**Background**

Rescue services and land surveyors search ground without roads or runways. They need an electric fixed-wing reconnaissance drone that takes off and lands vertically, then flies on its wing. It will be built by a small airframe workshop that works sheet, plastics and light metal. The workshop has no laminating room, and tooling must pay for itself within short runs.

**Goals**

- Carry 4 kg of payload, including a two-axis camera ball that sees all round and down.
- Stay up for 60 minutes with the camera alone, including 3 minutes of hovering.
- Hover with thrust of at least 1.3 times the weight at full payload.
- Land under power if one battery fails in hover. Stay steerable for 5 minutes if the whole drive supply fails.
- Travel in a van: fuselage up to 2.1 m long, every other piece up to 1.7 m, propellers off.

**Constraints**

- Span 4.0 m. Mass ready to fly, with batteries and camera, 28 kg.
- Supply 44.4 V nominal, to suit the chargers in use.
- Camera: 172 mm ball, 1.5 kg, hung by four M4 threads on an 80 mm square, 138 mm above the ball's centre.
- Loads, with the camera alone aboard: a 3 g gust in flight and a 3 g landing. What is carried inside must stay put at 3 g from any side.
- Use on dusty ground and in light rain. Parked in the sun, skins may reach 60 °C after assembly at 20 °C.
- 60 aircraft a year.
- Airframe cost up to 9,000 euros, without drives, electronics, batteries and camera.

The designer's answer:

**Getting off the ground, then flying cheaply**

I start with weight. The target is 28 kg, but without laminates I expect more, so I size the lift for about 35 kg, or 340 N. Cruise needs only a small part of that as forward thrust.

Tilting rotors would use the same motors for both jobs, but they need pivots and locks that must never fail, and a propeller sized for hover suits cruise badly. A tail-sitter would stand a 4 m wing up in the wind. I choose four fixed lift rotors and one pusher. The price is four stopped propellers in the airstream.

Each 28-inch rotor gives 126 N at full thrust, 504 N together. Its motor gives 6 N m peak and 5.2 N m rated, driving directly.

The span is given. A 460 mm chord out to the joint, tapering to 290 mm, makes about 1.6 m². At 23 m/s and 340 N the lift coefficient is 340 / (324 Pa × 1.6) = 0.66, a comfortable cruise.

A single tail cone would run through the pusher's disc, and the rotors would still need arms. Two booms, 725 mm each side of the centre, carry rotors and tail on the same tube. The fins stand on top of the booms and begin at 606 mm behind the wing's leading edge, while the rear rotors sit at 842 mm. So the rear rotors hang below, and the front ones stand above.

**A wing that has to hold two booms straight**

If a front rotor pulls fully while the rear one idles, it twists the inner wing by 126 N × 628 mm = 79 N m about the main joiner. Formed plastic skins could take the stress, but at about 0.85 mm they have roughly one fourteenth of the shear stiffness of 0.38 mm aluminium. The inner panels therefore get aluminium skins on plywood ribs and poured rigid foam. Their chord is constant, so a sheet rolled to one section fits and needs no mould. The tailplane is made the same way in 0.3 mm sheet.

The outer panels taper and carry no rotors. They get vacuum-formed ASA skins, 0.7 mm above and 1 mm below, on the same foam. The pod is 1.6 mm formed ASA in two halves over laser-cut plywood frames. At 60 a year and this cost, I expect a forming tool to pay; injection moulds or bought carbon mouldings hardly would.

A half wing in one piece would be about 1.87 m long, so it divides again at 760 mm from the centre. Two sizes of 7075-T6 tube carry the bending:

- The outer spar is 25 × 1.5 mm. A 3 g gust puts 253 N on the panel, 555 mm outboard of the boom's hardpoint: 140 N m. On the section weakened by the 4.5 mm retaining hole that is about 280 MPa, where the alloy yields at about 500 MPa. The peak at the hole's edge, and fatigue there, are still to be worked out.
- The main joiner is 35 × 1.5 mm. At the battery bay's side plates it sees (253 N × 1,198 mm + 234 N × 363 mm) / 1,268 mm³ = 306 MPa. The 234 N is the rest of one side's lift at 3 g and 33.1 kg; the relief from the boom's own weight is not counted.

A 16 mm rear joiner, 167 mm behind the main one, takes the twist. An M5 screw draws each inner panel up to the pod and clamps its plate against a plug in the joiner's end, metal on metal.

The booms are 46 × 1.2 mm 6061-T6 tube. A front rotor's 126 N at 535 mm from the first wing screw gives 67 N m, or 37 MPa in the whole tube. I reckon on about twice that where the connector's and a controller's windows cut it. Drawn tube is cheap and takes bonded sleeves, so the screws never crush its thin wall. The motor mounts are milled, because they must hold motor and tube square.

**Surfaces that grow in the sun**

Ailerons, elevators and rudders are ASA skins on plywood ribs, each turning on one 3 mm rod. Over the aileron's 460 mm between hinges, 40 K of warming adds about 1.75 mm. One hinge locates each surface, and the others leave it 2 mm to grow.

Full dynamic pressure at 23 m/s over the whole aileron would need 324 Pa × 0.068 m² × 30 mm = 0.66 N m; its servo is rated at 1.2 N m. The elevator needs 0.35 N m against 0.45 N m. Horn and servo arm have equal radii, so the ratio is 1:1.

**Legs and camera**

The camera ball hangs on four rubber dampers in the belly, 142 mm clear of the ground. An open-cell ring round its base filters the cooling air. Two front legs under the booms and one under the pod keep the view ahead fairly open. Printed PETG fairings cover 14 mm aluminium struts, which carry the load. In a 3 g landing the rear strut takes 620 N and each front one 175 N; straight along the tubes that is under 10 MPa.

The pusher sets the legs' length. Its tips pass 77 mm above the ground, and touch it only when the aircraft tips back 10° over its rear foot. Legs 65 mm shorter would leave 12 mm, and 1.6° would do it. Longer struts bend more if the ground pushes sideways. With half the landing load, the rear one sees 310 N × 257 mm / 199 mm³ = 400 MPa and a front one about 234 MPa, against a yield of about 500 MPa.

**Power across joints that come apart**

Two 12S4P packs of 18 Ah run in parallel, each good for 180 A. They feed a 350 A fuse, a latching switch and five separately fused controllers. Lift controllers sit in the booms under the wing, with their fins outside in the air. The wires reach them through a duct in the wing, ahead of the main joiner.

Every screwed joint between pod, wing panels, booms and tail has a keyed plug. The one at the wing root floats by 1 mm each way, so the joiners carry the wing and the contacts carry only current. A separate 7.4 V, 850 mAh battery keeps autopilot, servos and command link alive if the main rail fails.

**Building and servicing**

Plywood frames and trays are bonded first, then closed in by the shells, with strips of plywood behind the seam. Wing and tail are glued up in jigs and the foam is poured last, through holes in the ribs and webs. Caps and closed ribs keep it out of the tubes and servo bays.

In the field, the inner panels slide onto the joiner, the booms are screwed up from below, then come the outer panels and the tail. The packs slide in through the front hatch and are shut in by a gate with one thumb screw. The rear hatch uncovers the autopilot and the pusher's screws. Propellers go on last.

**Where it stands against the brief**

- Span: met, 3,998 mm for 4.0 m.
- Transport: met. The pod is 1.87 m with pitot tube and propeller shaft (limit 2.1 m), the longest other piece 1.49 m (limit 1.7 m), an outer panel with its spar.
- Mass of 28 kg: missed. I estimate 33.1 kg before cables. Aluminium, ASA and plywood cost about 4 kg that laminate would save. Without a laminating room I see no cheap way back, so I ask the buyer: may it weigh 33.1 kg plus cables?
- Payload of 4 kg: the rotors lift it, at about 35.6 kg, but the model has no mount yet for the 2.5 kg besides the camera. One must be drawn. The centre of gravity then moves forward from about 27% to 16% of the mean chord, by estimate, so trim is to be tested.
- Thrust reserve: to be confirmed by weighing. In total it is 504 N / 349 N = 1.44 before cables. These may add 3.9 kg, since 504 N / 1.3 = 388 N carries 39.5 kg. The payload moves the weight forward and leaves the front pair only about 1.33. In level hover that pair governs, and leaves only about 0.8 kg for cables; if they weigh more, weight must move aft. Control with full payload is to be tested.
- Hover heat: within the motors' rating by calculation; motor temperature is to be tested. At full payload the motors need 6 N m × 349 / 504 = 4.2 N m on average, and the front ones about 4.5 N m. At 39.5 kg, the most that the total thrust allows with cables, the front ones need 5.0 N m, against 5.2 N m rated. A motor 10 mm shorter would save 220 g, but its 3.5 N m rating is less than the 3.9 N m that hover takes with the camera alone. A lift motor that burns out drops the aircraft, so I keep the longer one, and its weight is part of my question to the buyer.
- 60 minutes: to be tested. Three minutes of hover at about 141 A take 7.1 Ah of 36 Ah. The rest allows 30 A on average for 57 minutes, with nothing in reserve.
- One battery lost: to be tested. Hover takes about 110 A at 28 kg but 158 A at full payload before cables, against 180 A from one pack. At 39.5 kg it would take about 184 A, too much, so the cables must stay below about 3.3 kg.
- Drive supply lost: to be tested. 6.3 Wh gives 75 W for 5 minutes.
- 44.4 V: met, 12 cells in series at 3.7 V.
- Camera mounting: met, four M4 holes on an 80 mm square, 138 mm above the 172 mm ball's centre.
- View all round and down: missed where the three legs stand, and level aft, where the view passes through the pusher's disc. Elsewhere the lenses look out below the belly's collar and tilt to 110° down. Will the buyer accept these gaps, if the aircraft turns to uncover them?
- 3 g gust and landing: spar, joiner and struts stay below yield by calculation, leaving aside the peak at the spar's hole. The bonded plywood joints, the restraint of packs and equipment from every side, and sideways landings are to be tested.
- Dust, rain and sun: filter, hatch seals and hinge float are there; to be tested. The stress at 60 °C in the fixed skins and their glue needs a sum first.
- 60 a year: not shown. Laser-cut, rolled, formed and printed parts suit it, but the hours per aircraft must be added up.
- Cost: not costed. Sheet skins, drawn tube and plywood frames serve it, but parts, labour and tooling must be priced against the 9,000 euros.

One more weakness: on rough ground a stone or a stump higher than 77 mm still reaches the pusher's tips. Its controller must hold the blades level in hover and when parked. If it fails to, a blade can hit such a thing and throw splinters. Landings on rough ground are to be tested.

I won't release the model that follows for series production until the buyer has accepted the mass and the gaps in the view, and the open points above are settled.

design.py (build123d, millimetres) builds the pieces and their assembly, and ends with product, the parts list, where each made piece names the folder of its shop programs. Part 1 of 5:

FILE: design.py
"""Electric twin-boom quadplane: four lift rotors, a pusher, six control surfaces and a camera ball.

x runs aft from the nose, y to starboard, z up. The pod stands level. Wing, booms and tail are drawn in
the wing's own frame (u aft from the leading edge, y, w up from the chord), which is set nose up.
"""
import math
from bisect import bisect
from functools import cache
from itertools import accumulate

from build123d import *


PORT, STARBOARD = -1, 1
SIDES = (PORT, STARBOARD)
BOND, SEAM = 0.1, 0.08  # an epoxy line, and half of one where two formed halves meet
FREE_BOND, FREE_GAP = 0.17, 0.45  # the same, and a clearance, at the side of a skin that lay away from its tool
THIN_PLY, PLY, THICK_PLY, KEEL_PLY = 3, 4, 6, 9
PLATE, THICK_PLATE = 2.28, 3.42  # aluminium sheet; the thick one holds an M3 thread
TAB, RIB_TAB = 20, 5  # width of the tabs that locate one frame in another, and a rib in its web
M3_HOLE, M3_COUNTERSINK, M4_HOLE, M4_COUNTERSINK = 3.4, 6.8, 4.5, 9
TEE_NUT = (3, 4.5, 5, 12, 1)  # thread, barrel and its length, flange and its thickness
LEAD_IN, TUBE_LEAD_IN = 0.4, 0.7  # chamfers on turned ends, and on the tubes that are pushed home when the wing is rigged

# ---- Pod
POD_WALL = 1.6
POD_ROWS = [  # x, bottom, top, half width, fullness of the section
    (0, 274, 274, 0, 2.0), (20, 251, 299, 23, 2.0), (70, 238, 329, 44, 2.1), (130, 227, 357, 63, 2.2),
    (200, 218, 382, 80, 2.3), (325, 204, 417, 103, 2.4), (450, 192, 442, 116, 2.5), (600, 184, 459, 122, 2.5),
    (780, 182, 466, 124, 2.5), (1050, 182, 467, 124, 2.5), (1200, 182, 456, 120, 2.5), (1350, 183, 429, 106, 2.4),
    (1430, 197, 411, 93, 2.3), (1500, 219, 393, 79, 2.2), (1580, 245, 372, 61, 2.1), (1700, 265, 343, 39, 2.0)]
POD_LENGTH, NOSE_Z, POD_DRAFT = POD_ROWS[-1][0], POD_ROWS[0][1], 1.5
SEAM_Z, HATCH_GAP, HATCH_CORNER = 326, 1.5, 3.2
HATCH_SEAL, SEAL_SQUEEZE, SEAL_START = (6, 3), 0.3, 3.5  # sponge strip under each hatch: width and free height; it starts so far inside the rim
LAND_DEPTH = POD_WALL + HATCH_SEAL[1] * (1 - SEAL_SQUEEZE)  # of the flange that carries it, under the pod's skin
FLANGE_WALL, FLANGE_LAP, FLANGE_REACH = 2, 7, SEAL_START + HATCH_SEAL[0] + 1  # a printed flange laps under the shell and reaches under the hatch
SILL_RAIL, SILL_RAIL_X, HATCH_ARCH = 6, 380, 8  # width and start of the front flange's plywood sides, and the width of its rear arch
HATCH_SCREW_X, HATCH_LUG, LUG_DEPTH = (338, 1668), (14, 7, 23), POD_WALL + 0.4  # a captive screw draws one end of each hatch down to a lug: its width, thickness and reach back under the shell
BATTEN_DEPTH = 6  # strips behind the shells' seam
BATTENS = {"A": (1, 36, 308), "B": (-1, 36, 321), "C": (-1, 583, 781), "D": (1, 788, 1283), "E": (-1, 788, 1283), "F": (-1, 1312, 1587)}  # crown (1) or belly (-1), from x, to x
HATCH_FRONT, HATCH_REAR, HATCH_RAKE = 364, 785, 24
TAIL_HATCH_FRONT, TAIL_HATCH_REAR = 1398, 1684  # it uncovers the autopilot and the pusher drive
LATCH_X, LATCH_Z, LATCH_REACH, LATCH_RIVETS, LATCH_PLATE = (562, 1421), 317, 24, 17, 1.4
LOOP_R, LOOP_WIRE, LOOP_Z, POST_R = 2.4, 1.6, 5.5, 2  # a latch's loop and its keeper's post
BALL_X, BALL_Z, BALL_D, BALL_PAN = 475, 163, 172, 110
COLLAR = [(96, 96, 176), (96.4, 114, 188), (97, 136, 205), (98.6, 143, 236), (101, 145, 272)]  # radius, reach ahead, height: its front runs out into the belly
ROOT_Y = 130  # flat face of the wing stub
STUB_ROOT_Y, STUB_LEAD, STUB_UPPER, STUB_LOWER = 20, 45, 1.05, 2.2  # how the stub swells into the pod
STUB_CUFF, STUB_EDGE, BLEND = 2.4, (4.1, 3), 4  # the stub stands proud of the wing, with radii that a sheet can be drawn round
THRUST_Z = 304
PITOT_REACH, PITOT_SHANK, PITOT_SHOULDER_X = 69, 10, 0.9  # the hoses follow the shank out of the nose
PITOT_MOUNT, PITOT_SCREW_X, PITOT_NUT_Y = (7, 24), 16, 8  # from x, to x; its set screw runs in a nut on the starboard side
M3_NUT = (5.5, 2.4)
TOP_ANTENNA_X, SIDE_ANTENNA_AT, ANTENNA_HOLE = 583, (348, 310), 6.5
SMA_THREAD, SMA_STUD, SMA_NUT = (6.35, 0.706), 11, (8, 2)  # SMA bulkhead jack to IEC 61169-15: 1/4-36 UNS
SWITCH_AT, SWITCH_THREAD = (150, 292), 12  # key switch on the starboard side of the nose, ahead of the rotors' axes
SWITCH_SEAL, SWITCH_SEAT = (SWITCH_THREAD, 16, 2), 1.3  # a sponge washer under its head, free and squeezed
PUSHER_ESC_AT, PUSHER_ESC_WINDOW = (1505, 283), (118, 38, 8)  # the pusher's controller has its fins in the slipstream, to starboard
BEZEL, BEZEL_HEIGHT, BEZEL_BOSS = (132, 52, 12), 6.5, (8, 4)  # its flat seat on the shell

# ---- Inside the pod
NOSE_FRAME_X, BAY_WALL_X, LEG_FRAME_X, TAIL_FRAME_X = 322, 578, 1284, 1588  # front faces
MAIN_FRAME_X = HATCH_REAR - 3.5  # it lies across the hatch's seam
FIREWALL, DECK_Z = 6, SEAM_Z - THICK_PLY / 2
FIREWALL_POST, FIREWALL_POSTS = (7, 100), [(side * y, z) for y, z in ((27, 13), (17, -24)) for side in SIDES]  # hexagon and length; y and z from the thrust line
BAY_HALF, TRAY_Z, BAY_TOP_Z = 80, 236, 379  # battery bay
SIDE_PLATE_Z, SIDE_TAB_Z, TRAY_TAB_X, ROOF_TAB_X = (228, 400), (270, 350), (865, 1005, 1200), (830, 930)
DECK_TAB_Y, REAR_TAB_Y, STOP_TAB_Y = 100, 45, 40
PACK, PACK_X, PACK_Y = (180, 76, 135), 785, 39  # 12S4P lithium-ion packs, placed for balance
PACK_STRAP, ROOF_PAD = (8, 25, 60), (20, 140, 6)  # a pack's carrying strap, and the pad that presses the packs down
GATE_HALF, GATE_SCREW_Z, GATE_PAD = 18, 391, (30, 90, 5)  # the bar that shuts them in; its pad is squeezed by 30%
SHELF, SHELF_Z, HEADING_ANTENNA_X = (36, 56), 388, 346  # the heading antenna's shelf on the nose frame
DAMPER_R, DAMPER, TURRET_SQUARE = 78, (15, 20), 80  # camera mount
WELL_Z, WELL_HOLE, FRONT_TAB_Y, FILTER = 265, 180, 60, (123, 182, 10)  # the camera well's roof, and the open-cell ring through which cooling air enters
TURRET_TOP_Z = DECK_Z - DAMPER[1] - PLATE
BOARD, BOARD_CORNER, BOARD_HOLES, BOARD_HOLE, BOARD_THICK, BOARD_STANDOFF = (108, 84), 3, (98, 72), 3.2, 1.6, 10
BOARD_AT, BOARD_Z = (404, -47), DECK_Z + THICK_PLY + BOARD_STANDOFF
BOARD_PLUGS = {"camera": (38, 32), "radio": (38, 14.5), "autopilot": (38, -3), "autopilot reserve": (38, -20.5), "supply": (-28, -35), "servo": (22, -35)}  # from its middle
PACK_PLUG, PACK_PLUG_Z, PACK_POLES = (40, 22, 46), 345, 22  # QS12, half of it inside the pack, plus above minus
AUTOPILOT_X, RECEIVER_X, RADIO_Z = 1514, 1427, 362
AUTOPILOT, RECEIVER, HEADING_ANTENNA, RADIO, AIR_SENSOR = (95, 46, 26), (50, 50, 16), (30, 30, 12), (70, 44, 16), (28, 22, 12)
REGULATOR, FUSE, DRIVE_SWITCH, FUSE_BLOCK = (36, 20, 12), (84, 36, 32), (84, 56, 24), (96, 62, 30)  # their terminals lie under covers
AIR_SENSOR_AT, REGULATOR_AT, FUSE_AT, DRIVE_SWITCH_AT, FUSE_BLOCK_AT = (435, 86), (525, -88), (522, 39), (408, 39), (518, -39)  # on the front deck
BACKUP, BACKUP_AT = (64, 30, 20), (530, 78)  # the flight controls' own battery
NOSE_WAY, CAMERA_WAY, ANTENNA_WAY, PUSHER_WAY = (388, 84), (455, 2), (340, -68), (1545, 40)  # leads and hoses pass the decks here
EAR, SOCKET_DEPTH = 5, 4  # a box's screws stand EAR beyond its ends
MAIN_WIRE, PACK_WIRE, DRIVE_WIRE, PHASE_WIRE = 12.5, 10, 5.2, 4.4  # silicone wire of 35, 21, 5.3 and 3.3 mm2
LEG_BLOCK, LEG_BLOCK_Z, LEG_BLOCK_SCREWS = (20, 38, 50), 192, (26, 34)
LEG_BORE, LEG_CLEARANCE_HOLE = 14.1, 4.3  # the bore takes the tube as it is drawn
LEG_SCREW_Z, KEY_HOLE = LEG_BLOCK_Z + LEG_BLOCK[2] / 2, 14  # the rear leg's cross screw is reached through the starboard shell

# ---- Wing. A face of an aerofoil is three fullnesses (nose, middle, tail), as shares of the chord.
WING_X, WING_Z, INCIDENCE = 929, 426, 4
CHORD, TIP_CHORD, WING_EDGE = 460, 290, 1.1  # the last is half the trailing edge's thickness
INNER_WALL, TAIL_WALL = 0.38, 0.3
OUTER_WALL, FIN_WALL = {1: 0.7, -1: 1}, 1  # vacuum-formed ASA, on rigid foam in the outer panels, whose flat lower skin is the thicker
NOSE_STRIP, TRAILING_STRIP_U = (4.5, 12), 444  # the metal skins lap onto wooden mouldings: from u, to u at the nose; from u at the tail
POUR_HOLE, FOAM_DENSITY = 12, 32  # the foam is poured while the panel lies clamped in its bonding jig; kg/m3
SPAR_CAP, PIN_CAP = 27, 14  # discs that shut the tubes which end in the foam
UPPER, LOWER = (0.17, 0.30, 0.20), (0.125, 0, 0.04)  # section
JOINT_Y, PANEL_SPAN, ANHEDRAL, JOINT_GAP = 760, 1140, 2, 0.6
TIP_ROWS = [(0, 170, 460, 0), (30, 177, 463, -1), (55, 190, 470, -3), (75, 212, 480, -5), (90, 250, 490, -7), (100, 320, 498, -9)]  # y, leading u, trailing u, w
JOINER, JOINER_AT, JOINER_END_Y = (35, 1.5), (125, 14), 729.5
REAR_JOINER, REAR_JOINER_AT, REAR_JOINER_END_Y = (16, 1), (292, 13), 165  # bonded in the pod; it takes the wing's torque from the root rib
SLEEVE, SPAR_SLEEVE, SPAR_SLEEVE_Y = (37, 0.8), (27, 0.8), (-252, -2)  # they guide the joiner and the spar all the way, with 0.4 of play
JOINER_PLUG, DRAW_PLATE, DRAW_KEY_HOLE = (31.7, 16), 43, 14  # an M5 screw draws each panel up to the pod, and clamps its plate on the plug in the joiner's end
JOINER_PLUG_RELIEF = (5.5, 4)  # diameter and depth of the counterbore that lets the screw stretch
POD_SLEEVE_LENGTH, RETAINER_HOLE = 2 * (ROOT_Y - POD_WALL - BOND), 4.5
SPAR, SPAR_AT, SPAR_Y = (25, 1.5), (225, 9), (-250, 762)  # the outer panel's spar
PIN, PIN_AT, PIN_Y = (10, 1), (350, 9.5), (-50, 192)  # its incidence pin
INNER_RIB_Y, SOCKET_RIB_Y, DAM_RIB_Y, STUB_RIB_END_U = 202, 520, 674, 400  # the foam lies between the first and the third
PANEL_RIB_Y = {"A": JOINT_GAP + PLY / 2, "B": 190, "C": 520, "D": 600, "E": 760, "F": 1130}  # C and D keep the foam out of the servo bay
PLUG, PLUG_CORNER, PLUG_NOSE, PLUG_LEAD_IN = (50, 24), 4, (46, 20, 9), (1.5, 0.8)  # blind-mating connector at wing root and boom; chamfers on its nose and in its mouth
POWER_PINS, POWER_PIN, COAX_PIN, PIN_LENGTH, SIGNAL_ROW = (-16.5, -5.5, 5.5, 16.5), 4.5, 3.5, 6, 7.3  # 90 A contacts at the XT90's pitch, with a row of signals each side
PLUG_AT, PLUG_BACK, PLUG_SCREWS, PLUG_FLANGE, PLUG_REACH = (64, 5), 14, 62, (74, 3), 5.7  # at the wing root it is screwed in from outside
PLUG_FLOAT, FLOAT_BUSH = 1, (4.4, PLUG_FLANGE[1] + 0.3, 9, 0.8)  # the wing's half floats so far each way on two bushes: barrel, its length, collar, its thickness
PLUG_PLATE, BOOM_PLUG_W = (80, 33.4), (-23, -8, 14)  # its tapped plate; foot, mating face and top of the boom's connector
DUCT, DUCT_AT, CONDUIT, LEAD_AT = (25, 0.5), (76, 9), (8, 0.5), (320, 10)  # cable ways through the foam
PANEL_PLUG, TAIL_PLUG = (12, 12), (8, 12)  # hole and length of each half of the connectors at outer panel and fin, and at the tailplane
HARDPOINT, HARDPOINT_U, FOOT_WIDTH, DROP_U = 12.7, (24, 366), 16, 72
TIP_LIGHT_AT = (330, 62, -11)

# ---- Control surfaces: chord behind the hinge line, nose radius, length, hinge stations
FLAP_WALL, SHROUD, WEB_OFFSET = 0.8, 6, 10  # the skins end, and the webs stand, this far ahead of a hinge line
AILERON, ELEVATOR, RUDDER = (60, 7.8, 1132, (106, 566, 1026)), (55, 5.8, 706, (106, 396, 686)), (43, 5.8, 225, (35, 190))
AILERON_U, AILERON_W, FLAP_START_Y = CHORD - AILERON[0], 5.4, 4
AILERON_DROOP = math.degrees(math.atan2(AILERON_W, AILERON[0]))
HINGE_ROD, BRACKET, BRACKET_NECK, HINGE_PLAY, NOTCH = 3, 3, 6.6, 0.3, (15, 11, 1.7)
HINGE_FLOAT = 2  # one hinge locates a surface; at the others it is free to grow in the sun
BRACKET_HEAD, LINER_BORE, ROD_SCREW = (8, 10), 3.6, (2, 3)  # a liner guides the hinge rod, and a set screw in the horn holds it
LINER_START = BRACKET / 2 + HINGE_FLOAT + THIN_PLY + 0.5  # from a hinge's middle
ROD_OVERRUN = {AILERON: 0, ELEVATOR: 0, RUDDER: 4}  # the rudder's rod runs on through the horn under its foot
ARM, ARM_RAKE, RUDDER_ARM, BALL_LINK, ROD_END, EYE_REACH = 28, 10, 22, 7, 9, 18
SERVO = dict(case=(-10, 30, 20, -27, 9), flange=(-17, 37, 2.5), holes=[(x, y) for x in (-14, 34) for y in (-5, 5)], screw=3, arm=15)  # standard 40 x 20 case
MINI_SERVO = dict(case=(-6, 17, 12, -19, 5), flange=(-11, 22, 1.5), holes=[(-8.7, 0), (19.7, 0)], screw=2, arm=11)  # 23 x 12 case
AILERON_SERVO_AT, ELEVATOR_SERVO_AT, RUDDER_SERVO_AT = (260, 12), (1238, 7), (-175, -4.5)
SERVO_BAY, TAIL_BAY, ARM_SLOT = (240, 300, -44, 15), (1221, 1266, -32, 8), (1226, 1260, 7)  # from u, to u, and y about the horn
COVER_SCREWS, COVER_GRIP = [(245.5, -13.5), (294.5, -13.5)], 2.6  # u and w on the ears of a servo rib
FAIRING_SCREWS, FAIRING_GRIP = [(1227.5, 14), (1259.5, 14)], 7.6

# ---- Booms, lift drives and legs
BOOM_Y, BOOM_W, BOOM = 725, -39, (46, 1.2)
BOOM_TOP_W, BOOM_BOTTOM_W = BOOM_W + BOOM[0] / 2, BOOM_W - BOOM[0] / 2
FRONT_ROTOR_U, REAR_ROTOR_U, BOOM_OVERRUN = -503, 842, 14
MOUNT_D, MOUNT_FACE, MOUNT_HEIGHT = 86, 43, 53  # the motor's face stands MOUNT_FACE off the boom's axis
MOUNT_WALL, MOUNT_FLOOR, MOUNT_SPINE, MOUNT_CORNER, MOUNT_SCREWS = 2, 3.5, 16, 6, (0, 27)
WING_SCREW_U, FIN_SCREW_U, TAIL_LEAD_U = (32, 258, 325), (660, 750), 705
CRUSH_D, CRUSH_BORE, CRUSH_FLANGE = 10, 5.3, (18, 2.5)  # sleeves through the boom; their flanges are its flat seats
BOOM_WASHER, KEEL_BUSH = (5.3, 15, 1.2), (12, 18, 2)  # the last is barrel, flange and its thickness
FOOT_W = BOOM_TOP_W + CRUSH_FLANGE[1]
ESC, ESC_PLATE, ESC_CORNER, ESC_ANGLE = (70, 30, 17), 112, 4, 25
ESC_U = (127, 199)  # on the boom's port and starboard flanks
ESC_LEADS = {"plus": (5, -11), "minus": (5, -5.5), "phases": [(14, y) for y in (-12, -7.4, -2.8)], "signal": (-18, 12), "index": (28, 8)}  # all leave by its back, and go through the window first
GROMMET_OFFSET, GROMMET_HOLE, BOOM_ANTENNA_U, BOOM_ANTENNA_HOLE = 66, 15, 406, 6.4
SADDLE_WIDTH, SADDLE_FOOT_W, WING_SADDLE_U, FIN_SADDLE_U = 28, -19.2, (14, 400), (600, 796)
LIFT_MOTOR, LIFT_MOTOR_PCD, PROP_PCD, PROP_HUB = (86, 51), 40, 22, (34, 11)
PUSHER_MOTOR, PUSHER_PCD, PUSHER_HUB, MOTOR_BOSS = (72, 62), 30, (46, 20), 4
VENT_R, VENT_D = 26, 12  # two vents in each motor's base, and in what it stands on
LIFT_BLADE = [(12, 24, 9, 0), (40, 34, 8, 14), (80, 56, 6, 20), (130, 63, 5, 16), (200, 54, 4, 10.5), (280, 38, 2.8, 7.5), (335, 22, 1.8, 6.3), (355, 8, 1, 6)]  # radius, chord, thickness, pitch angle
PUSHER_BLADE = [(14, 30, 17, 0), (45, 35, 14, 28), (90, 50, 10, 30), (140, 54, 8, 22), (200, 45, 6, 15), (255, 29, 4, 12), (282, 16, 2.5, 11), (292, 7, 1.5, 10)]
ROTOR_ANGLES, PUSHER_ANGLE = (-71, -40, -43, 45), -34  # port front and rear, starboard front and rear
FLOOR_Z = -65  # the ground under the feet, as the parts are drawn; it leaves the pusher's tips 77 mm. The finished aircraft is raised to stand on z = 0
LEG_U, LEG_ROOT, LEG_FOOT, LEG_HEIGHT = -227, (102, 28), (52, 20), 396 - FLOOR_Z  # chord, thickness
LEG_BLEND, LEG_BLEND_W = [(46, 0), (30, 0.5), (18, 1.8), (9, 3.8), (0, 7)], BOOM_W - 15  # its root runs out into the boom: depth under its top, and growth all round
KEEL_LEG_X, KEEL_LEG_ROOT, KEEL_LEG_FOOT, KEEL_LEG_HEIGHT = 1300, (1195, 157, 32), (1254, 92, 22), 181.8  # leading x, chord, thickness
STRUT, KEEL_STRUT, STRUT_FOOT_Z, STRUT_CROSS_HOLE, PAD = (14, 1.5), (14, 2), 16, 4.3, 4
WING_SLEEVE_LENGTH = BOOM_Y + HARDPOINT / 2 - ROOT_Y - 2 * BOND
SOCKET_HOLE, SOCKET_FLOOR = 17, 6  # a front strut stands in a socket that is bonded through both walls of the boom
SOCKET_SHOULDER_W, STRUT_TOP_W = BOOM_W + round(math.sqrt((BOOM[0] / 2 - BOOM[1]) ** 2 - (SOCKET_HOLE / 2) ** 2), 1) - BOND, BOOM_TOP_W - SOCKET_FLOOR

# ---- Tail. The fins' fullnesses are in millimetres.
FIN_ROOT_W, FIN_TOP_W, FIN_ROOT_U, FIN_TOP_U, FIN_RIB_W = -5, 221, 606, 1074, 36  # foam backs the skins above the rib; servo and plug lie under it
FIN_POUR_HOLE, FIN_POUR_Z = 5, (55, 130, 212)  # up the rudder post: a vent, the way in, and a vent
FIN_ROOT_FOIL, FIN_TOP_FOIL, FIN_EDGE = (60, 5, 62), (35, 14, 20), 6.25
RUDDER_U, RUDDER_LEAN, RUDDER_FOOT = 1309, 3.5, -1.4  # hinge line at the fin's root
CAP_U, CAP_FRONT_W, CAP_REAR_W, CAP_END_U, CAP_SCREW_U = 1165, 265, 252, 1376, (1130, 1250)
CAP_SLEEVE, CAP_SEAT_Y, FIN_NOSE_STRIP = (7, 1.3), 5, (14, 474, 5.7)  # the tailplane's screws clamp metal; the moulding behind a fin's seam: chord, length and start above the keel
TAIL_SOCKET_PROUD, CAP_CHAMBER = 3, (6, -3.5, 5.8)  # the elevator's socket stands out of the cap; the room for its wires: width, from y, to y
TAIL_U, TAIL_W, TAIL_CHORD, TAIL_HALF_SPAN = 1172, 244, 200, 714
TAIL_FOIL, TAIL_EDGE, TAIL_NOSE_STRIP = (0.165, 0.105, 0.11), 1, (3.5, 10)  # section
TAIL_SPAR, TAIL_SPAR_U, TAIL_SCREW_U, TAIL_LEAD_AT, TAIL_END, TAIL_RIB_Y = (12, 1), 1200, (1214, 1294), 1278, 6.35, (-428, -355, 355, 428)
TAIL_POUR_SLOT, TAIL_VENT, TAIL_VENT_Y = (16, 6), 5, (340, 445)  # the way in and the vents for the foam, in the elevator web
ELEVATOR_U = TAIL_U + TAIL_CHORD - ELEVATOR[0]

WING = Pos(WING_X, 0, WING_Z) * Rot(0, INCIDENCE, 0)
TAIL = WING * Pos(0, 0, TAIL_W)
RUDDER_HINGE = Pos(RUDDER_U, 0, FIN_ROOT_W) * Rot(0, RUDDER_LEAN, 0)  # in a boom's frame
LEG_X = WING_X + (LEG_U - (WING_Z - FLOOR_Z) * math.sin(math.radians(INCIDENCE))) / math.cos(math.radians(INCIDENCE))  # where the strut's line meets the floor
LOW = (Align.CENTER, Align.CENTER, Align.MIN)
HIGH = (Align.CENTER, Align.CENTER, Align.MAX)


def tan(degrees):
    return math.tan(math.radians(degrees))


def between(a, b, share):
    return tuple(between(p, q, share) for p, q in zip(a, b)) if isinstance(a, tuple) else a + (b - a) * share


def handed(part, side):
    """Handed pieces are drawn for starboard."""
    return part if side == STARBOARD else mirror(part, Plane.XZ)


def spline(points):
    return Edge.make_spline([Vector(p) for p in points], parameters=list(range(len(points))))


def loop(*runs):
    """A closed outline: each run of points is a smooth curve, each single point a corner, with straight lines between."""
    runs = [[Vector(p) for p in run] if isinstance(run, list) else [Vector(run)] for run in runs]
    edges = []
    for run, following in zip(runs, runs[1:] + runs[:1]):
        edges += [spline(run)] if len(run) > 1 else []
        edges += [Edge.make_line(run[-1], following[0])] if (run[-1] - following[0]).length > 1e-6 else []
    return Wire(edges)


# ---------------------------------------------------------------- The pod's lines
@cache
def pod_lines(inset):
    """Bottom, top, side and fullness as close tables over x, moved inward by inset. They are fair in the root of x, which rounds the nose."""
    roots = [math.sqrt(row[0]) for row in POD_ROWS]
    tables = []
    for column, inward in ((1, 1), (2, -1), (3, -1), (4, 0)):
        values = [row[column] for row in POD_ROWS]
        rates = [(b - a) / (t - s) for a, b, s, t in zip(values, values[1:], roots, roots[1:])]
        slopes = [rates[0], *(2 * p * q / (p + q) if p * q > 0 else 0 for p, q in zip(rates, rates[1:])), rates[-1]]
        fine = []
        for k, (start, end) in enumerate(zip(roots, roots[1:])):
            for i in range(60):
                t, h = i / 60, end - start
                value = (1 + 2 * t) * (1 - t) ** 2 * values[k] + t * (1 - t) ** 2 * h * slopes[k] + t * t * (3 - 2 * t) * values[k + 1] + t * t * (t - 1) * h * slopes[k + 1]
                fine.append(Vector((start + t * h) ** 2, value))
        ways = [(b - a).normalized() for a, b in zip(fine[:1] + fine, fine[1:] + fine[-1:])]
        moved = [p + Vector(-way.Y, way.X) * inward * inset for p, way in zip(fine, ways)]
        tables.append(([p.X for p in moved], [p.Y for p in moved]))
    return tables


def pod_row(x, inset=0):
    row = []
    for xs, values in pod_lines(inset):
        k = min(max(bisect(xs, x), 1), len(xs) - 1)
        row.append(between(values[k - 1], values[k], (x - xs[k - 1]) / (xs[k] - xs[k - 1])))
    return row


def pod_curve(x, row):
    """The starboard half of a section, from the belly's seam round to the crown's."""
    bottom, top, half, fullness = row
    middle, high, lean = (top + bottom) / 2, (top - bottom) / 2, tan(POD_DRAFT) * half
    turns = [k * math.pi / 400 for k in range(401)]
    out = [math.sin(t) ** (2 / fullness) if 0 < k < 400 else 0 for k, t in enumerate(turns)]
    fine = [Vector(x, half * r, middle - (high - lean * r) * math.copysign(abs(math.cos(t)) ** (2 / fullness), math.cos(t))) for t, r in zip(turns, out)]
    run = [0, *accumulate((b - a).length for a, b in zip(fine, fine[1:]))]
    spots = [(bisect(run, s := run[-1] * k / 12) - 1, s) for k in range(1, 12)]
    points = [fine[0], *(between(fine[i], fine[i + 1], (s - run[i]) / (run[i + 1] - run[i])) for i, s in spots), fine[-1]]
    ways = [Vector(0, way, tan(POD_DRAFT)).normalized() * (run[-1] / 12) for way in (1, -1)]
    return Edge.make_spline(points, ways, parameters=list(range(13)), scale=False)


@cache
def pod_half(inset=0, past=0, aft=0):
    """The smooth starboard half of the pod; past: how far it runs on across the seam, aft: beyond the tail."""
    first, sections = inset + 0.2, []
    for i in range(91):
        x = between(math.sqrt(first - inset), math.sqrt(POD_LENGTH + 40 - inset), i / 90) ** 2 + inset
        curve = pod_curve(x, pod_row(x, inset))
        corners = [curve @ 1, *([curve @ 1 - Vector(0, past), curve @ 0 - Vector(0, past)] if past else []), curve @ 0]
        sections.append(Wire([curve, *(Edge.make_line(a, b) for a, b in zip(corners, corners[1:]))]))
    return Solid.make_loft(sections).split(Plane.YZ.offset(POD_LENGTH + aft), Keep.BOTTOM)


def pod_y(x, z, inset=0):
    """The pod's half width at a place on its side."""
    curve, low, high = pod_curve(x, pod_row(x, inset)), 0, 1
    for _ in range(24):
        middle = (low + high) / 2
        low, high = (middle, high) if (curve @ middle).Z < z else (low, middle)
    return (curve @ low).Y


def pod_z(x, y, up, inset=0):
    """The height of the pod's crown (1) or belly (-1) a little beside the seam."""
    curve, near, far = pod_curve(x, pod_row(x, inset)), (1 + up) / 2, 0.5
    for _ in range(24):
        middle = (near + far) / 2
        near, far = (middle, far) if (curve @ middle).Y < y else (near, middle)
    return (curve @ near).Z


def on_pod(x, z, side):
    """A seat on the pod's skin: its z points out, its y up."""
    along = Vector(2, side * (pod_y(x + 1, z) - pod_y(x - 1, z)), 0)
    up = Vector(0, side * (pod_y(x, z + 1) - pod_y(x, z - 1)), 2)
    return Location(Plane((x, side * pod_y(x, z), z), x_dir=along * -side, z_dir=(along * -side).cross(up)))


def on_crown(x):
    """A seat on top of the pod: its z points out, its x aft."""
    along = Vector(2, 0, pod_row(x + 1)[1] - pod_row(x - 1)[1])
    return Location(Plane((x, 0, pod_row(x)[1]), x_dir=along, z_dir=along.cross(Vector(0, 1, 0))))


# ---------------------------------------------------------------- Aerofoils
def foil_height(fullness, edge, share):
    """Height of an aerofoil's face at a share of the chord; fullness and the trailing edge's height in millimetres."""
    nose, middle, tail = fullness
    return math.sqrt(share) * (1 - share) * (nose * (1 - share) ** 2 + 2 * middle * share * (1 - share) + tail * share ** 2) + edge * share


def foil(fullness, lead, chord, edge, inset=0, start=None, end=None, sweep=0, sheared=False):
    """Points (u, height) along one face, moved inward by inset; sweep: the leading edge's run aft per millimetre of span; sheared: it starts square to the face."""
    first, last = (math.sqrt((u - lead) / chord) for u in (lead if start is None else start, lead + chord if end is None else end))
    points = []
    for i in range(21):
        t = between(first, last, i / 20 if first else (i / 20) ** 1.4)
        here = Vector(lead + t * t * chord, foil_height(fullness, edge, t * t))
        way = (Vector(lead + (t + 1e-6) ** 2 * chord, foil_height(fullness, edge, (t + 1e-6) ** 2)) - here).normalized()
        run = sweep * (1 - t * t)
        step = Vector(way.Y * (1 + run * run), -way.X) * inset / math.hypot(1, run * way.Y)
        if t and (i == 0 and not sheared or i == 20):  # the ends keep their u
            step = Vector(0, step.Y - step.X * way.Y / way.X * (i == 0 or end is not None))
        points.append((here.X + step.X, here.Y + step.Y if t else 0))
    return points


def scaled(fullness, chord, more=1):
    return tuple(f * chord * more for f in fullness)


def wing_face(up, y=0, inset=0, start=None, end=None, sheared=False):
    """The upper (1) or lower (-1) face of the wing, y along the outer panel."""
    chord = between(CHORD, TIP_CHORD, y / PANEL_SPAN)
    return [(u, up * w) for u, w in foil(scaled(UPPER if up > 0 else LOWER, chord), CHORD - chord, chord, WING_EDGE, inset, start, end, sheared=sheared)]


def tail_face(up, inset=0, start=None, end=None, sheared=False):
    return [(u, up * w) for u, w in foil(scaled(TAIL_FOIL, TAIL_CHORD), TAIL_U, TAIL_CHORD, TAIL_EDGE, inset, start, end, sheared=sheared)]


def rudder_u(w):
    return RUDDER_U + (w - FIN_ROOT_W) * tan(RUDDER_LEAN)


def fin_face(w, inset=0, end=None, start=None):
    share = (w - FIN_ROOT_W) / (FIN_TOP_W - FIN_ROOT_W)
    lead, sweep = between(FIN_ROOT_U, FIN_TOP_U, share), (FIN_TOP_U - FIN_ROOT_U) / (FIN_TOP_W - FIN_ROOT_W)
    return foil(between(FIN_ROOT_FOIL, FIN_TOP_FOIL, share), lead, rudder_u(w) - SHROUD - lead, FIN_EDGE, inset, start, end, sweep)


def at_y(points, y):
    return [(u, y, w) for u, w in points]


def at_w(points, w, side=1):
    return [(u, side * y, w) for u, y in points]


def blade_section(lead, chord, thickness, w, inset=0):
    """A level, even-sided section of a leg."""
    face = foil(scaled((1.2, 1.2, 1.3), thickness), lead, chord, 1.5, inset)
    return loop(at_w(face, w), at_w(face, w, -1)[::-1])


def stub_section(y, share, grown):
    """The wing's section, swollen by a share of the way to the pod, grown all round, and with a round trailing edge."""
    lead, end = -STUB_LEAD * share, CHORD - 8 + 2 * share
    upper, lower = ([Vector(u, y, up * w) for u, w in foil(scaled(fullness, CHORD, between(1, more, share)), lead, end - lead, between(3, 9, share), -grown, sweep=STUB_LEAD / ROOT_Y)]
                    for up, fullness, more in ((1, UPPER, STUB_UPPER), (-1, LOWER, STUB_LOWER)))
    gap = (upper[-1] - lower[-1]).length
    return Wire([spline(upper[::-1] + lower[1:]), Edge.make_three_point_arc(lower[-1], between(upper[-1], lower[-1], 0.5) + Vector(0.45 * gap, 0, 0), upper[-1])])


def stub_body(inset=0):
    """The wing's root as it is moulded on the pod, in the pod's frame: a cuff with a rounded edge and a flat face."""
    radius, turns = STUB_EDGE[inset > 0], [math.radians(angle) for angle in (0, 30, 60, 90)]
    cuff = STUB_CUFF - 1.1 * inset  # the cuff's steep wall is drawn a tenth thicker than the rest
    edge = [stub_section(ROOT_Y - inset - radius * (1 - math.sin(turn)), 0, cuff - radius * (1 - math.cos(turn))) for turn in turns]
    return Solid.make_loft([stub_section(STUB_ROOT_Y - inset, 1, cuff), *edge], ruled=True).moved(WING)


def collar_body(inset=0, below=0):
    """Half of the flared collar round the camera ball."""
    def section(radius, ahead, z):
        front, rear = Edge.make_ellipse(ahead, radius, start_angle=90, end_angle=180), Edge.make_circle(radius, start_angle=0, end_angle=90)
        return Wire([rear, front, Edge.make_line(front @ 1, rear @ 0)]).moved(Pos(BALL_X, 0, z))
    leans = [math.hypot(1, (b[1] - a[1]) / (b[2] - a[2])) for a, b in zip(COLLAR[:1] + COLLAR, COLLAR[1:] + COLLAR[-1:])]
    rows = [(radius - inset, ahead - inset * lean, z) for (radius, ahead, z), lean in zip(COLLAR, leans)]
    collar = Solid.make_loft([section(*row) for row in rows])
    return collar + Solid.extrude(Face(section(*rows[0])), (0, 0, -below)) if below else collar


def place(frame, *point):
    return (frame * Pos(*point)).position


def aim(frame, *way):
    return place(frame, *way) - frame.position


def panel_frame(side):
    return WING * Pos(0, side * JOINT_Y, 0) * Rot(-side * ANHEDRAL, 0, 0)


def boom_frame(side):
    return WING * Pos(0, side * BOOM_Y, 0)


def upright(y, thickness):
    """Stands a flat piece, drawn in u and w, across the span with its middle at y."""
    return Pos(0, y + thickness / 2, 0) * Rot(90, 0, 0)


def square(pitch_x, pitch_y=None):
    return [(i * pitch_x / 2, j * (pitch_y or pitch_x) / 2) for i in (-1, 1) for j in (-1, 1)]


def bolt_circle(diameter):
    return square(diameter / math.sqrt(2))


def ears(size):
    return [(side * (size[0] / 2 + EAR), 0) for side in SIDES]


def plate(outline, thickness, holes=(), windows=(), slots=(), tabs=()):
    """A flat piece. holes: (x, y, diameter); windows: (x, y, width, height, corner); slots and tabs: (x, y, width, height)."""
    with BuildPart() as piece:
        with BuildSketch():
            add(Face(outline))
            for x, y, width, height in tabs:
                with Locations((x, y)):
                    Rectangle(width, height)
            for x, y, diameter in holes:
                with Locations((x, y)):
                    Circle(diameter / 2, mode=Mode.SUBTRACT)
            for x, y, width, height, corner in windows:
                with Locations((x, y)):
                    RectangleRounded(width, height, corner, mode=Mode.SUBTRACT)
            for x, y, width, height in slots:
                with Locations((x, y)):
                    Rectangle(width + 2 * BOND, height + 2 * BOND, mode=Mode.SUBTRACT)
        extrude(amount=thickness, dir=(0, 0, 1))
    return piece.part


def oblong(x0, x1, y0, y1):
    return loop((x0, y0), (x1, y0), (x1, y1), (x0, y1))


def tube(size, length, holes=(), lead_in=0):
    """Along z from 0. holes: (z, diameter), through the wall on the +x side."""
    with BuildPart() as piece:
        Cylinder(size[0] / 2, length, align=LOW)
        if lead_in:
            chamfer(piece.edges().filter_by(GeomType.CIRCLE), lead_in)
        Hole(size[0] / 2 - size[1])
        for z, diameter in holes:
            with Locations(Plane.YZ * Pos(0, z)):
                Cylinder(diameter / 2, size[0], align=LOW, mode=Mode.SUBTRACT)
    return piece.part


# ================================================================ Pod
def hatch_outline(front, rear, rake, gap=0):
    """A hatch's opening from the side, or with a gap the hatch itself."""
    top, low = 500, SEAM_Z + gap
    ahead = lambda z: front + gap / math.cos(math.radians(rake)) - (z - SEAM_Z) * tan(rake)
    face = Face(loop((ahead(low), low), (rear - gap, low), (rear - gap, top), (ahead(top), top)))
    return Plane.XZ * (face if gap else face.fillet_2d(HATCH_CORNER, face.vertices().sort_by(Axis.Y)[:2]))


HATCHES = [(HATCH_FRONT, HATCH_REAR, HATCH_RAKE), (TAIL_HATCH_FRONT, TAIL_HATCH_REAR, 0)]


@cache
def keeper_seat(x, side):
    """The keeper stands on the hatch where the latch's loop bears on its post."""
    latch, z = on_pod(x, LATCH_Z, side), LATCH_Z + LATCH_REACH
    for _ in range(5):
        post = latch.inverse() * on_pod(x, z, side)
        foot, way = post.position, aim(post, 0, 0, 1)
        slack = LOOP_R - (POST_R + LOOP_WIRE / 2 * abs(way.Y)) / way.Z - 0.03
        in_loop = foot + way * ((LOOP_Z - foot.Z) / way.Z)
        x, z = x + side * in_loop.X, z + LATCH_REACH + slack - in_loop.Y
    return on_pod(x, z, side)


def rivet_seats(seat):
    return [seat * Pos(side * LATCH_RIVETS / 2, 0) for side in SIDES]


def pod_holes(side):
    """Seats and diameters of the holes that are drilled in a shell."""
    holes = [(seat, 3.1) for x in LATCH_X for seat in rivet_seats(on_pod(x, LATCH_Z, side))]
    if side == PORT:
        return holes + [(on_pod(*SIDE_ANTENNA_AT, side), ANTENNA_HOLE)]
    return holes + [(on_pod(*SWITCH_AT, side), SWITCH_THREAD + 0.2), (on_pod(KEEL_LEG_X, LEG_SCREW_Z, side), KEY_HOLE),
                    (spanwise(PITOT_SCREW_X, pod_y(PITOT_SCREW_X, NOSE_Z), NOSE_Z), M3_HOLE)]


def controller_window():
    """In the starboard shell, seen from the side."""
    return Plane.XZ * Pos(*PUSHER_ESC_AT) * RectangleRounded(*PUSHER_ESC_WINDOW)


def root_openings():
    """The ways through a wing root, in u and w."""
    with BuildSketch() as ways:
        for at, diameter in ((JOINER_AT, JOINER[0] + 1), (REAR_JOINER_AT, REAR_JOINER[0] + 1)):
            with Locations(at):
                Circle(diameter / 2)
        with Locations(PLUG_AT):
            SlotOverall(PLUG_FLANGE[0] + 3 * PLUG_FLOAT, PLUG[1] + 3 * PLUG_FLOAT)  # the socket comes out through it
    return ways.sketch


def pod_form(inset=0, beyond=0):
    """Half the pod, with the stub and the collar blended in. Its inside runs on beyond the tail and the collar."""
    hull = pod_half(inset, 0, beyond)
    side = hull.faces().sort_by(SortBy.AREA)[-1]
    with BuildPart() as form:
        add([hull, stub_body(inset), collar_body(inset, beyond)])
        fillet([edge for edge in form.edges() if (edge @ 0.5).Y > STUB_ROOT_Y and (edge @ 0.5).X < TAIL_HATCH_FRONT and side.distance_to(edge @ 0.5) < 0.02], BLEND + inset)
    return form.part


@cache
def pod_blank():
    with BuildPart() as shell:
        add(pod_form())
        add(pod_form(POD_WALL, 5), mode=Mode.SUBTRACT)
        for hatch in HATCHES:
            extrude(hatch_outline(*hatch), amount=2 * ROOT_Y, both=True, mode=Mode.SUBTRACT)
        extrude(WING * upright(ROOT_Y, 0) * root_openings(), amount=5, both=True, mode=Mode.SUBTRACT)
        with Locations(Plane.YZ * Pos(0, NOSE_Z)):
            Cylinder(PITOT_SHANK / 2 + BOND, 12, mode=Mode.SUBTRACT)
        with Locations((KEEL_LEG_X, 0, KEEL_LEG_HEIGHT)):
            Cylinder(STRUT[0] / 2 + 0.5, 12, mode=Mode.SUBTRACT)
        split(bisect_by=Plane.ZX.offset(SEAM))
    return shell.part


def make_pod_shell(side):
    blank, window = handed(pod_blank(), side), controller_window()
    with BuildPart() as shell:
        add(blank)
        if side == STARBOARD:
            extrude(window, amount=ROOT_Y, dir=(0, 1, 0), mode=Mode.SUBTRACT)
        for seat, diameter in pod_holes(side):
            with Locations(seat):
                Cylinder(diameter / 2, 10, mode=Mode.SUBTRACT)
    return shell.part


def hatch_holes(number):
    holes = [(seat, 3.1) for side in SIDES for seat in rivet_seats(keeper_seat(LATCH_X[number], side))]
    return holes + [(on_crown(HATCH_SCREW_X[number]), M3_HOLE)] + [(Pos(TOP_ANTENNA_X, 0, pod_row(TOP_ANTENNA_X)[1]), ANTENNA_HOLE)] * (number == 0)


def make_hatch(number):
    with BuildPart() as hatch:
        add(pod_half())
        extrude(hatch_outline(*HATCHES[number], HATCH_GAP), amount=2 * ROOT_Y, both=True, mode=Mode.INTERSECT)
        add(pod_half(POD_WALL, 1, 5), mode=Mode.SUBTRACT)
        mirror(about=Plane.XZ)
        for seat, diameter in hatch_holes(number):
            with Locations(seat):
                Cylinder(diameter / 2, 10, mode=Mode.SUBTRACT)
    return hatch.part


def rim_band(number, depths, reaches):
    """The starboard half of a band round a hatch's opening: between two depths under the skin, and between two distances inside the rim."""
    outer, inner = (hatch_outline(*HATCHES[number], reach) for reach in reaches)
    with BuildPart() as band:
        add(pod_half(depths[0]))
        extrude(outer, amount=2 * ROOT_Y, both=True, mode=Mode.INTERSECT)
        extrude(inner, amount=2 * ROOT_Y, both=True, mode=Mode.SUBTRACT)
        add(pod_half(depths[1], 1, 5), mode=Mode.SUBTRACT)
    return band.part


def make_hatch_seal(number):
    """Sponge strip on the flange, at its free size."""
    half = rim_band(number, (LAND_DEPTH - HATCH_SEAL[1], LAND_DEPTH), (SEAL_START, SEAL_START + HATCH_SEAL[0]))
    with BuildPart() as seal:
        add(half)
        mirror(about=Plane.XZ)
    return seal.part


DECK_TOP_Z, FLANGE_DEPTH = DECK_Z + THICK_PLY, LAND_DEPTH + FLANGE_WALL


def lug_seat(number):
    """The underside of a lug, where its nut lies."""
    return on_crown(HATCH_SCREW_X[number]) * Pos(0, 0, -LUG_DEPTH - HATCH_LUG[1])


def make_hatch_flange(number):
    """Bonded under the rim, it carries the seal and the nut of the hatch's screw. The rear one runs all round; the front one is the raked arch alone."""
    half = rim_band(number, (POD_WALL + FREE_BOND, FLANGE_DEPTH), (-FLANGE_LAP, FLANGE_REACH))
    rebate = rim_band(number, (POD_WALL - 1, LAND_DEPTH), (-BOND, FLANGE_REACH + 1))
    (width, thick, reach), to_rim = HATCH_LUG, (-1, 1)[number]
    with BuildPart() as flange:
        add(half)
        add(rebate, mode=Mode.SUBTRACT)
        with Locations((TAIL_FRAME_X + THICK_PLY + BOND, 0, DECK_TOP_Z)):  # it stands on the deck
            Box(POD_LENGTH, 4 * ROOT_Y, 4 * FLANGE_LAP, align=(Align.MAX, Align.CENTER, Align.MAX), mode=Mode.SUBTRACT)
        if number == 0:
            split(bisect_by=Plane.YZ.offset(SILL_RAIL_X - BOND), keep=Keep.BOTTOM)
        mirror(about=Plane.XZ)
        with BuildSketch(lug_seat(number)):
            with Locations((to_rim * (reach - width / 2) / 2, 0)):
                RectangleRounded(reach + width / 2, width, 3)
        extrude(amount=thick + LUG_DEPTH - FLANGE_DEPTH + 1)
        with Locations(lug_seat(number)):
            Cylinder(4.5, thick, align=LOW)
            Cylinder(M3_HOLE / 2, 2 * thick, align=LOW, mode=Mode.SUBTRACT)
        with BuildSketch(lug_seat(number)):
            RegularPolygon(M3_NUT[0] / 2 + BOND, 6, major_radius=False)
        extrude(amount=M3_NUT[1], mode=Mode.SUBTRACT)
    return flange.part


def make_sill_rail():
    """Stands on the front deck, and carries the seal along the hatch's lower edge."""
    middle = SEAM_Z + SEAL_START + HATCH_SEAL[0] / 2
    edge = [(x, pod_y(x, middle, LAND_DEPTH)) for x in (between(SILL_RAIL_X, HATCH_ARCH_X - BOND, k / 10) for k in range(11))]
    return plate(loop(edge, [(x, y - SILL_RAIL) for x, y in edge[::-1]]), KEEL_PLY)


HATCH_ARCH_X = MAIN_FRAME_X - THICK_PLY - BOND


def make_hatch_arch():
    """Bonded to the main frame's face, it carries the seal over the crown."""
    outer, inner = (arch_points(HATCH_ARCH_X, THICK_PLY, depth, DECK_TOP_Z) for depth in (LAND_DEPTH, LAND_DEPTH + HATCH_ARCH))
    return plate(loop(outer, inner[::-1]), THICK_PLY)


def make_seam_batten(letter):
    """Bonded half in the port shell, it aligns the starboard one and takes its glue."""
    up, first, last = BATTENS[letter]
    edge = [(x, pod_z(x, KEEL_PLY / 2, up, POD_WALL + FREE_BOND)) for x in (between(math.sqrt(first), math.sqrt(last), k / 20) ** 2 for k in range(21))]
    return plate(loop(edge, [(x, z - up * BATTEN_DEPTH) for x, z in edge[::-1]]), KEEL_PLY)


def make_controller_bezel():
    """Closes the shell's window and gives the pusher's controller a flat seat; z = 0 touches the shell."""
    hull = pod_half().moved(on_pod(*PUSHER_ESC_AT, STARBOARD).inverse())
    with BuildPart() as bezel:
        with BuildSketch(Plane.XY.offset(BEZEL_HEIGHT)):
            RectangleRounded(*BEZEL)
        extrude(amount=-3 * BEZEL_HEIGHT)
        chamfer(bezel.edges().group_by(Axis.Z)[-1], 3)
        add(hull, mode=Mode.SUBTRACT)
        with Locations([(x, y, 1) for x, y in ESC_SCREWS]):
            Cylinder(BEZEL_BOSS[0] / 2, BEZEL_BOSS[1], align=HIGH)
        with BuildSketch():
            RectangleRounded(*ESC_WINDOW)
            with Locations(ESC_SCREWS):
                Circle(2.3 / 2)
        extrude(amount=3 * BEZEL_HEIGHT, both=True, mode=Mode.SUBTRACT)
    return bezel.part


def make_pitot_mount():
    """Fills the tip of the nose and carries the pitot tube."""
    with BuildPart() as mount:
        with BuildPart():
            add(pod_half(POD_WALL + BOND))
            with Locations(Plane.YZ.offset(PITOT_MOUNT[0]) * Pos(0, NOSE_Z)):
                Box(80, 80, PITOT_MOUNT[1] - PITOT_MOUNT[0], align=LOW, mode=Mode.INTERSECT)
        mirror(about=Plane.XZ)
        with Locations(Plane.YZ * Pos(0, NOSE_Z)):
            Cylinder(PITOT_SHANK / 2 + BOND, 2 * PITOT_MOUNT[1], align=LOW, mode=Mode.SUBTRACT)
        with Locations(spanwise(PITOT_SCREW_X, 0, NOSE_Z)):
            Cylinder(M3_HOLE / 2, 40, align=LOW, mode=Mode.SUBTRACT)
        with Locations((PITOT_SCREW_X - 3.5, PITOT_NUT_Y - 2 * BOND, NOSE_Z)):  # the nut's slot opens aft
            Box(20, M3_NUT[1] + 2 * BOND, M3_NUT[0] + 2 * BOND, align=(Align.MIN, Align.MIN, Align.CENTER), mode=Mode.SUBTRACT)
    return mount.part


def frame_curve(x, thickness, depth):
    """Half the pod's section at a depth under its skin, where it is smallest over a frame's thickness."""
    rows = [pod_row(at, depth) for at in (x, x + thickness)]
    return pod_curve(0, (max(r[0] for r in rows), *(min(r[i] for r in rows) for i in (1, 2, 3))))


def share_at(curve, z):
    return next(k / 400 for k in range(401) if (curve @ (k / 400)).Z >= z)


def arch_points(x, thickness, depth, foot):
    """In y and z, from a height on the starboard side over the crown to port."""
    curve = frame_curve(x, thickness, depth)
    first = share_at(curve, foot)
    half = [(point.Y, point.Z if k else foot) for k in range(24) for point in [curve @ between(first, 1, k / 24)]]
    return [*half, (0, (curve @ 1).Z), *((-y, z) for y, z in half[::-1])]

def frame_outline(x, thickness, top=None, recessed=False):
    """The pod's inner section, in y and z. Above top it is cut off, or recessed to pass under a hatch's flange."""
    curve = frame_curve(x, thickness, POD_WALL + BOND)
    last = 1 if top is None else share_at(curve, top)
    half = [((curve @ (last * k / 24)).Y * (k > 0), min((curve @ (last * k / 24)).Z, top or math.inf)) for k in range(25)]
    return loop(half, *[arch_points(x, thickness, FLANGE_DEPTH + FREE_GAP, top)] if recessed else [], [(-y, z) for y, z in half[::-1]])


def deck_outline(x0, x1, level=DECK_Z):
    half = [(x, min(pod_y(x, z, POD_WALL + BOND) for z in (level, level + THICK_PLY))) for x in (between(x0, x1, k / 10) for k in range(11))]
    return loop(half, [(x, -y) for x, y in half[::-1]])


def make_nose_frame():
    """A hand passes it to the key switch; the hatch's flange passes over its top, and the flange's lug is bonded in a notch."""
    screws = [(y, RADIO_Z, TEE_NUT[1]) for y, _ in ears(RADIO)]
    slots = [(side * FRONT_TAB_Y, z, TAB, thick) for side in SIDES for z, thick in ((SEAM_Z, THICK_PLY), (WELL_Z + PLY / 2, PLY + BOND))]
    notch = Plane(lug_seat(0)).intersect(Axis((NOSE_FRAME_X, 0, 0), (0, 0, 1))).Z
    slots += [(0, SHELF_Z + THICK_PLY / 2, TAB, THICK_PLY), (0, notch + THICK_PLY, HATCH_LUG[0], 2 * THICK_PLY)]
    return plate(frame_outline(NOSE_FRAME_X, THICK_PLY, SHELF_Z, recessed=True), THICK_PLY, screws, [(0, 296, 150, 42, 18)], slots)


def make_antenna_shelf():
    """A driver passes it to the power board's screw."""
    x0, holes = NOSE_FRAME_X + THICK_PLY + BOND, [(HEADING_ANTENNA_X, y, TEE_NUT[1]) for y, _ in ears(HEADING_ANTENNA)] + [(*board_posts()[1], 9)]
    return plate(oblong(x0, x0 + SHELF[0], -SHELF[1] / 2, SHELF[1] / 2), THICK_PLY, holes, tabs=[(x0, 0, 2 * THICK_PLY, TAB)])


def make_bay_wall():
    return plate(frame_outline(BAY_WALL_X, PLY, DECK_Z - BOND), PLY, windows=[(0, 296, 170, 34, 15)],
                 slots=[(0, TRAY_Z + PLY / 2, 2 * TAB, PLY), *((side * FRONT_TAB_Y, WELL_Z + PLY / 2, TAB, PLY) for side in SIDES)])


def make_well_roof():
    """Shuts the camera's well off from the rest of the pod."""
    x0, x1 = NOSE_FRAME_X + THICK_PLY + BOND, BAY_WALL_X - BOND
    return plate(deck_outline(x0, x1, WELL_Z), PLY, [(BALL_X, 0, WELL_HOLE)],
                 tabs=[(x, side * FRONT_TAB_Y, 2 * thick, TAB) for x, thick in ((x0, THICK_PLY), (x1, PLY)) for side in SIDES])


def make_air_filter():
    """Keeps out the grit that the rotors raise, and lets the turret sway on its dampers."""
    return make_ring(*FILTER)


def make_main_frame():
    slots = [(side * (BAY_HALF + PLY / 2 + BOND), z, PLY + BOND, TAB) for side in SIDES for z in SIDE_TAB_Z] + [(side * DECK_TAB_Y, SEAM_Z, TAB, THICK_PLY) for side in SIDES]
    bay = (0, (TRAY_Z + BAY_TOP_Z) / 2, 2 * BAY_HALF, BAY_TOP_Z - TRAY_Z)
    return plate(frame_outline(MAIN_FRAME_X, THICK_PLY), THICK_PLY, [(0, GATE_SCREW_Z, TEE_NUT[1])], [(0, 422, 110, 44, 18), (0, 210, 100, 26, 11), *[(side * 101, 355, 22, 40, 6) for side in SIDES]], slots + [bay])


def leg_block_screws():
    """In y and z."""
    return [(y, LEG_SCREW_Z + z) for y, z in square(*LEG_BLOCK_SCREWS)]


def make_leg_frame():
    slots = [(side * (BAY_HALF + PLY / 2 + BOND), z, PLY + BOND, TAB) for side in SIDES for z in SIDE_TAB_Z]
    slots += [(side * REAR_TAB_Y, z, TAB, thick) for side in SIDES for z, thick in ((SEAM_Z, THICK_PLY), (TRAY_Z + PLY / 2, PLY + BOND))]
    return plate(frame_outline(LEG_FRAME_X, THICK_PLY), THICK_PLY, [(y, z, 4.5) for y, z in leg_block_screws()], [(0, 378, 130, 72, 25), (0, 285, 130, 48, 18)], slots)


def make_tail_frame():
    return plate(frame_outline(TAIL_FRAME_X, THICK_PLY, DECK_TOP_Z - BOND, recessed=True), THICK_PLY, [(y, THRUST_Z + z, M4_HOLE) for y, z in FIREWALL_POSTS],
                 [(0, 300, 36, 24, 10), (0, 345, 36, 18, 8)], [(0, SEAM_Z, TAB, THICK_PLY)])


def make_firewall():
    """Laminate, so that the motor's heat stays away from the shells and their glue. Four posts tie it to the tail frame."""
    holes = [(y, THRUST_Z + z, M4_HOLE) for y, z in bolt_circle(PUSHER_PCD)] + [(side * VENT_R, THRUST_Z, VENT_D) for side in SIDES] + [(0, THRUST_Z + VENT_R, 13), (0, THRUST_Z, 12)]
    with BuildPart() as wall:
        add(plate(frame_outline(POD_LENGTH - FIREWALL, FIREWALL), FIREWALL, holes))
        with Locations([(y, THRUST_Z + z, FIREWALL) for y, z in FIREWALL_POSTS]):
            CounterSinkHole(M4_HOLE / 2, M4_COUNTERSINK / 2, counter_sink_angle=90)
    return wall.part


def damper_places():
    return [(DAMPER_R, 0), (0, DAMPER_R), (-DAMPER_R, 0), (0, -DAMPER_R)]


DECK_UNITS = [(AIR_SENSOR_AT, AIR_SENSOR), (REGULATOR_AT, REGULATOR), (FUSE_AT, FUSE), (DRIVE_SWITCH_AT, DRIVE_SWITCH), (FUSE_BLOCK_AT, FUSE_BLOCK), (BACKUP_AT, BACKUP)]


def board_posts():
    return [(BOARD_AT[0] + x, BOARD_AT[1] + y) for x, y in square(*BOARD_HOLES)]


def make_front_deck():
    x0, x1, hold = NOSE_FRAME_X + THICK_PLY + BOND, MAIN_FRAME_X - BOND, BAY_WALL_X + PLY + 2
    holes = [(BALL_X + x, y, M4_HOLE) for x, y in damper_places()] + [(*at, M3_HOLE) for at in board_posts()] + [(*NOSE_WAY, 22), (*ANTENNA_WAY, 12)]
    holes += [(at[0] + x, at[1], TEE_NUT[1]) for at, size in DECK_UNITS for x, _ in ears(size)]
    windows = [(*CAMERA_WAY, 36, 14, 6), (*BOARD_AT, 70, 50, 12), *((*at, size[0] - 20, size[1] - 18, 8) for at, size in DECK_UNITS[2:5])]
    tabs = [(x0, side * FRONT_TAB_Y, 2 * THICK_PLY, TAB) for side in SIDES] + [(x1, side * DECK_TAB_Y, 2 * THICK_PLY, TAB) for side in SIDES]
    return plate(deck_outline(x0, x1), THICK_PLY, holes, windows, [(hold + 100, 0, 200, 2 * BAY_HALF)], tabs)
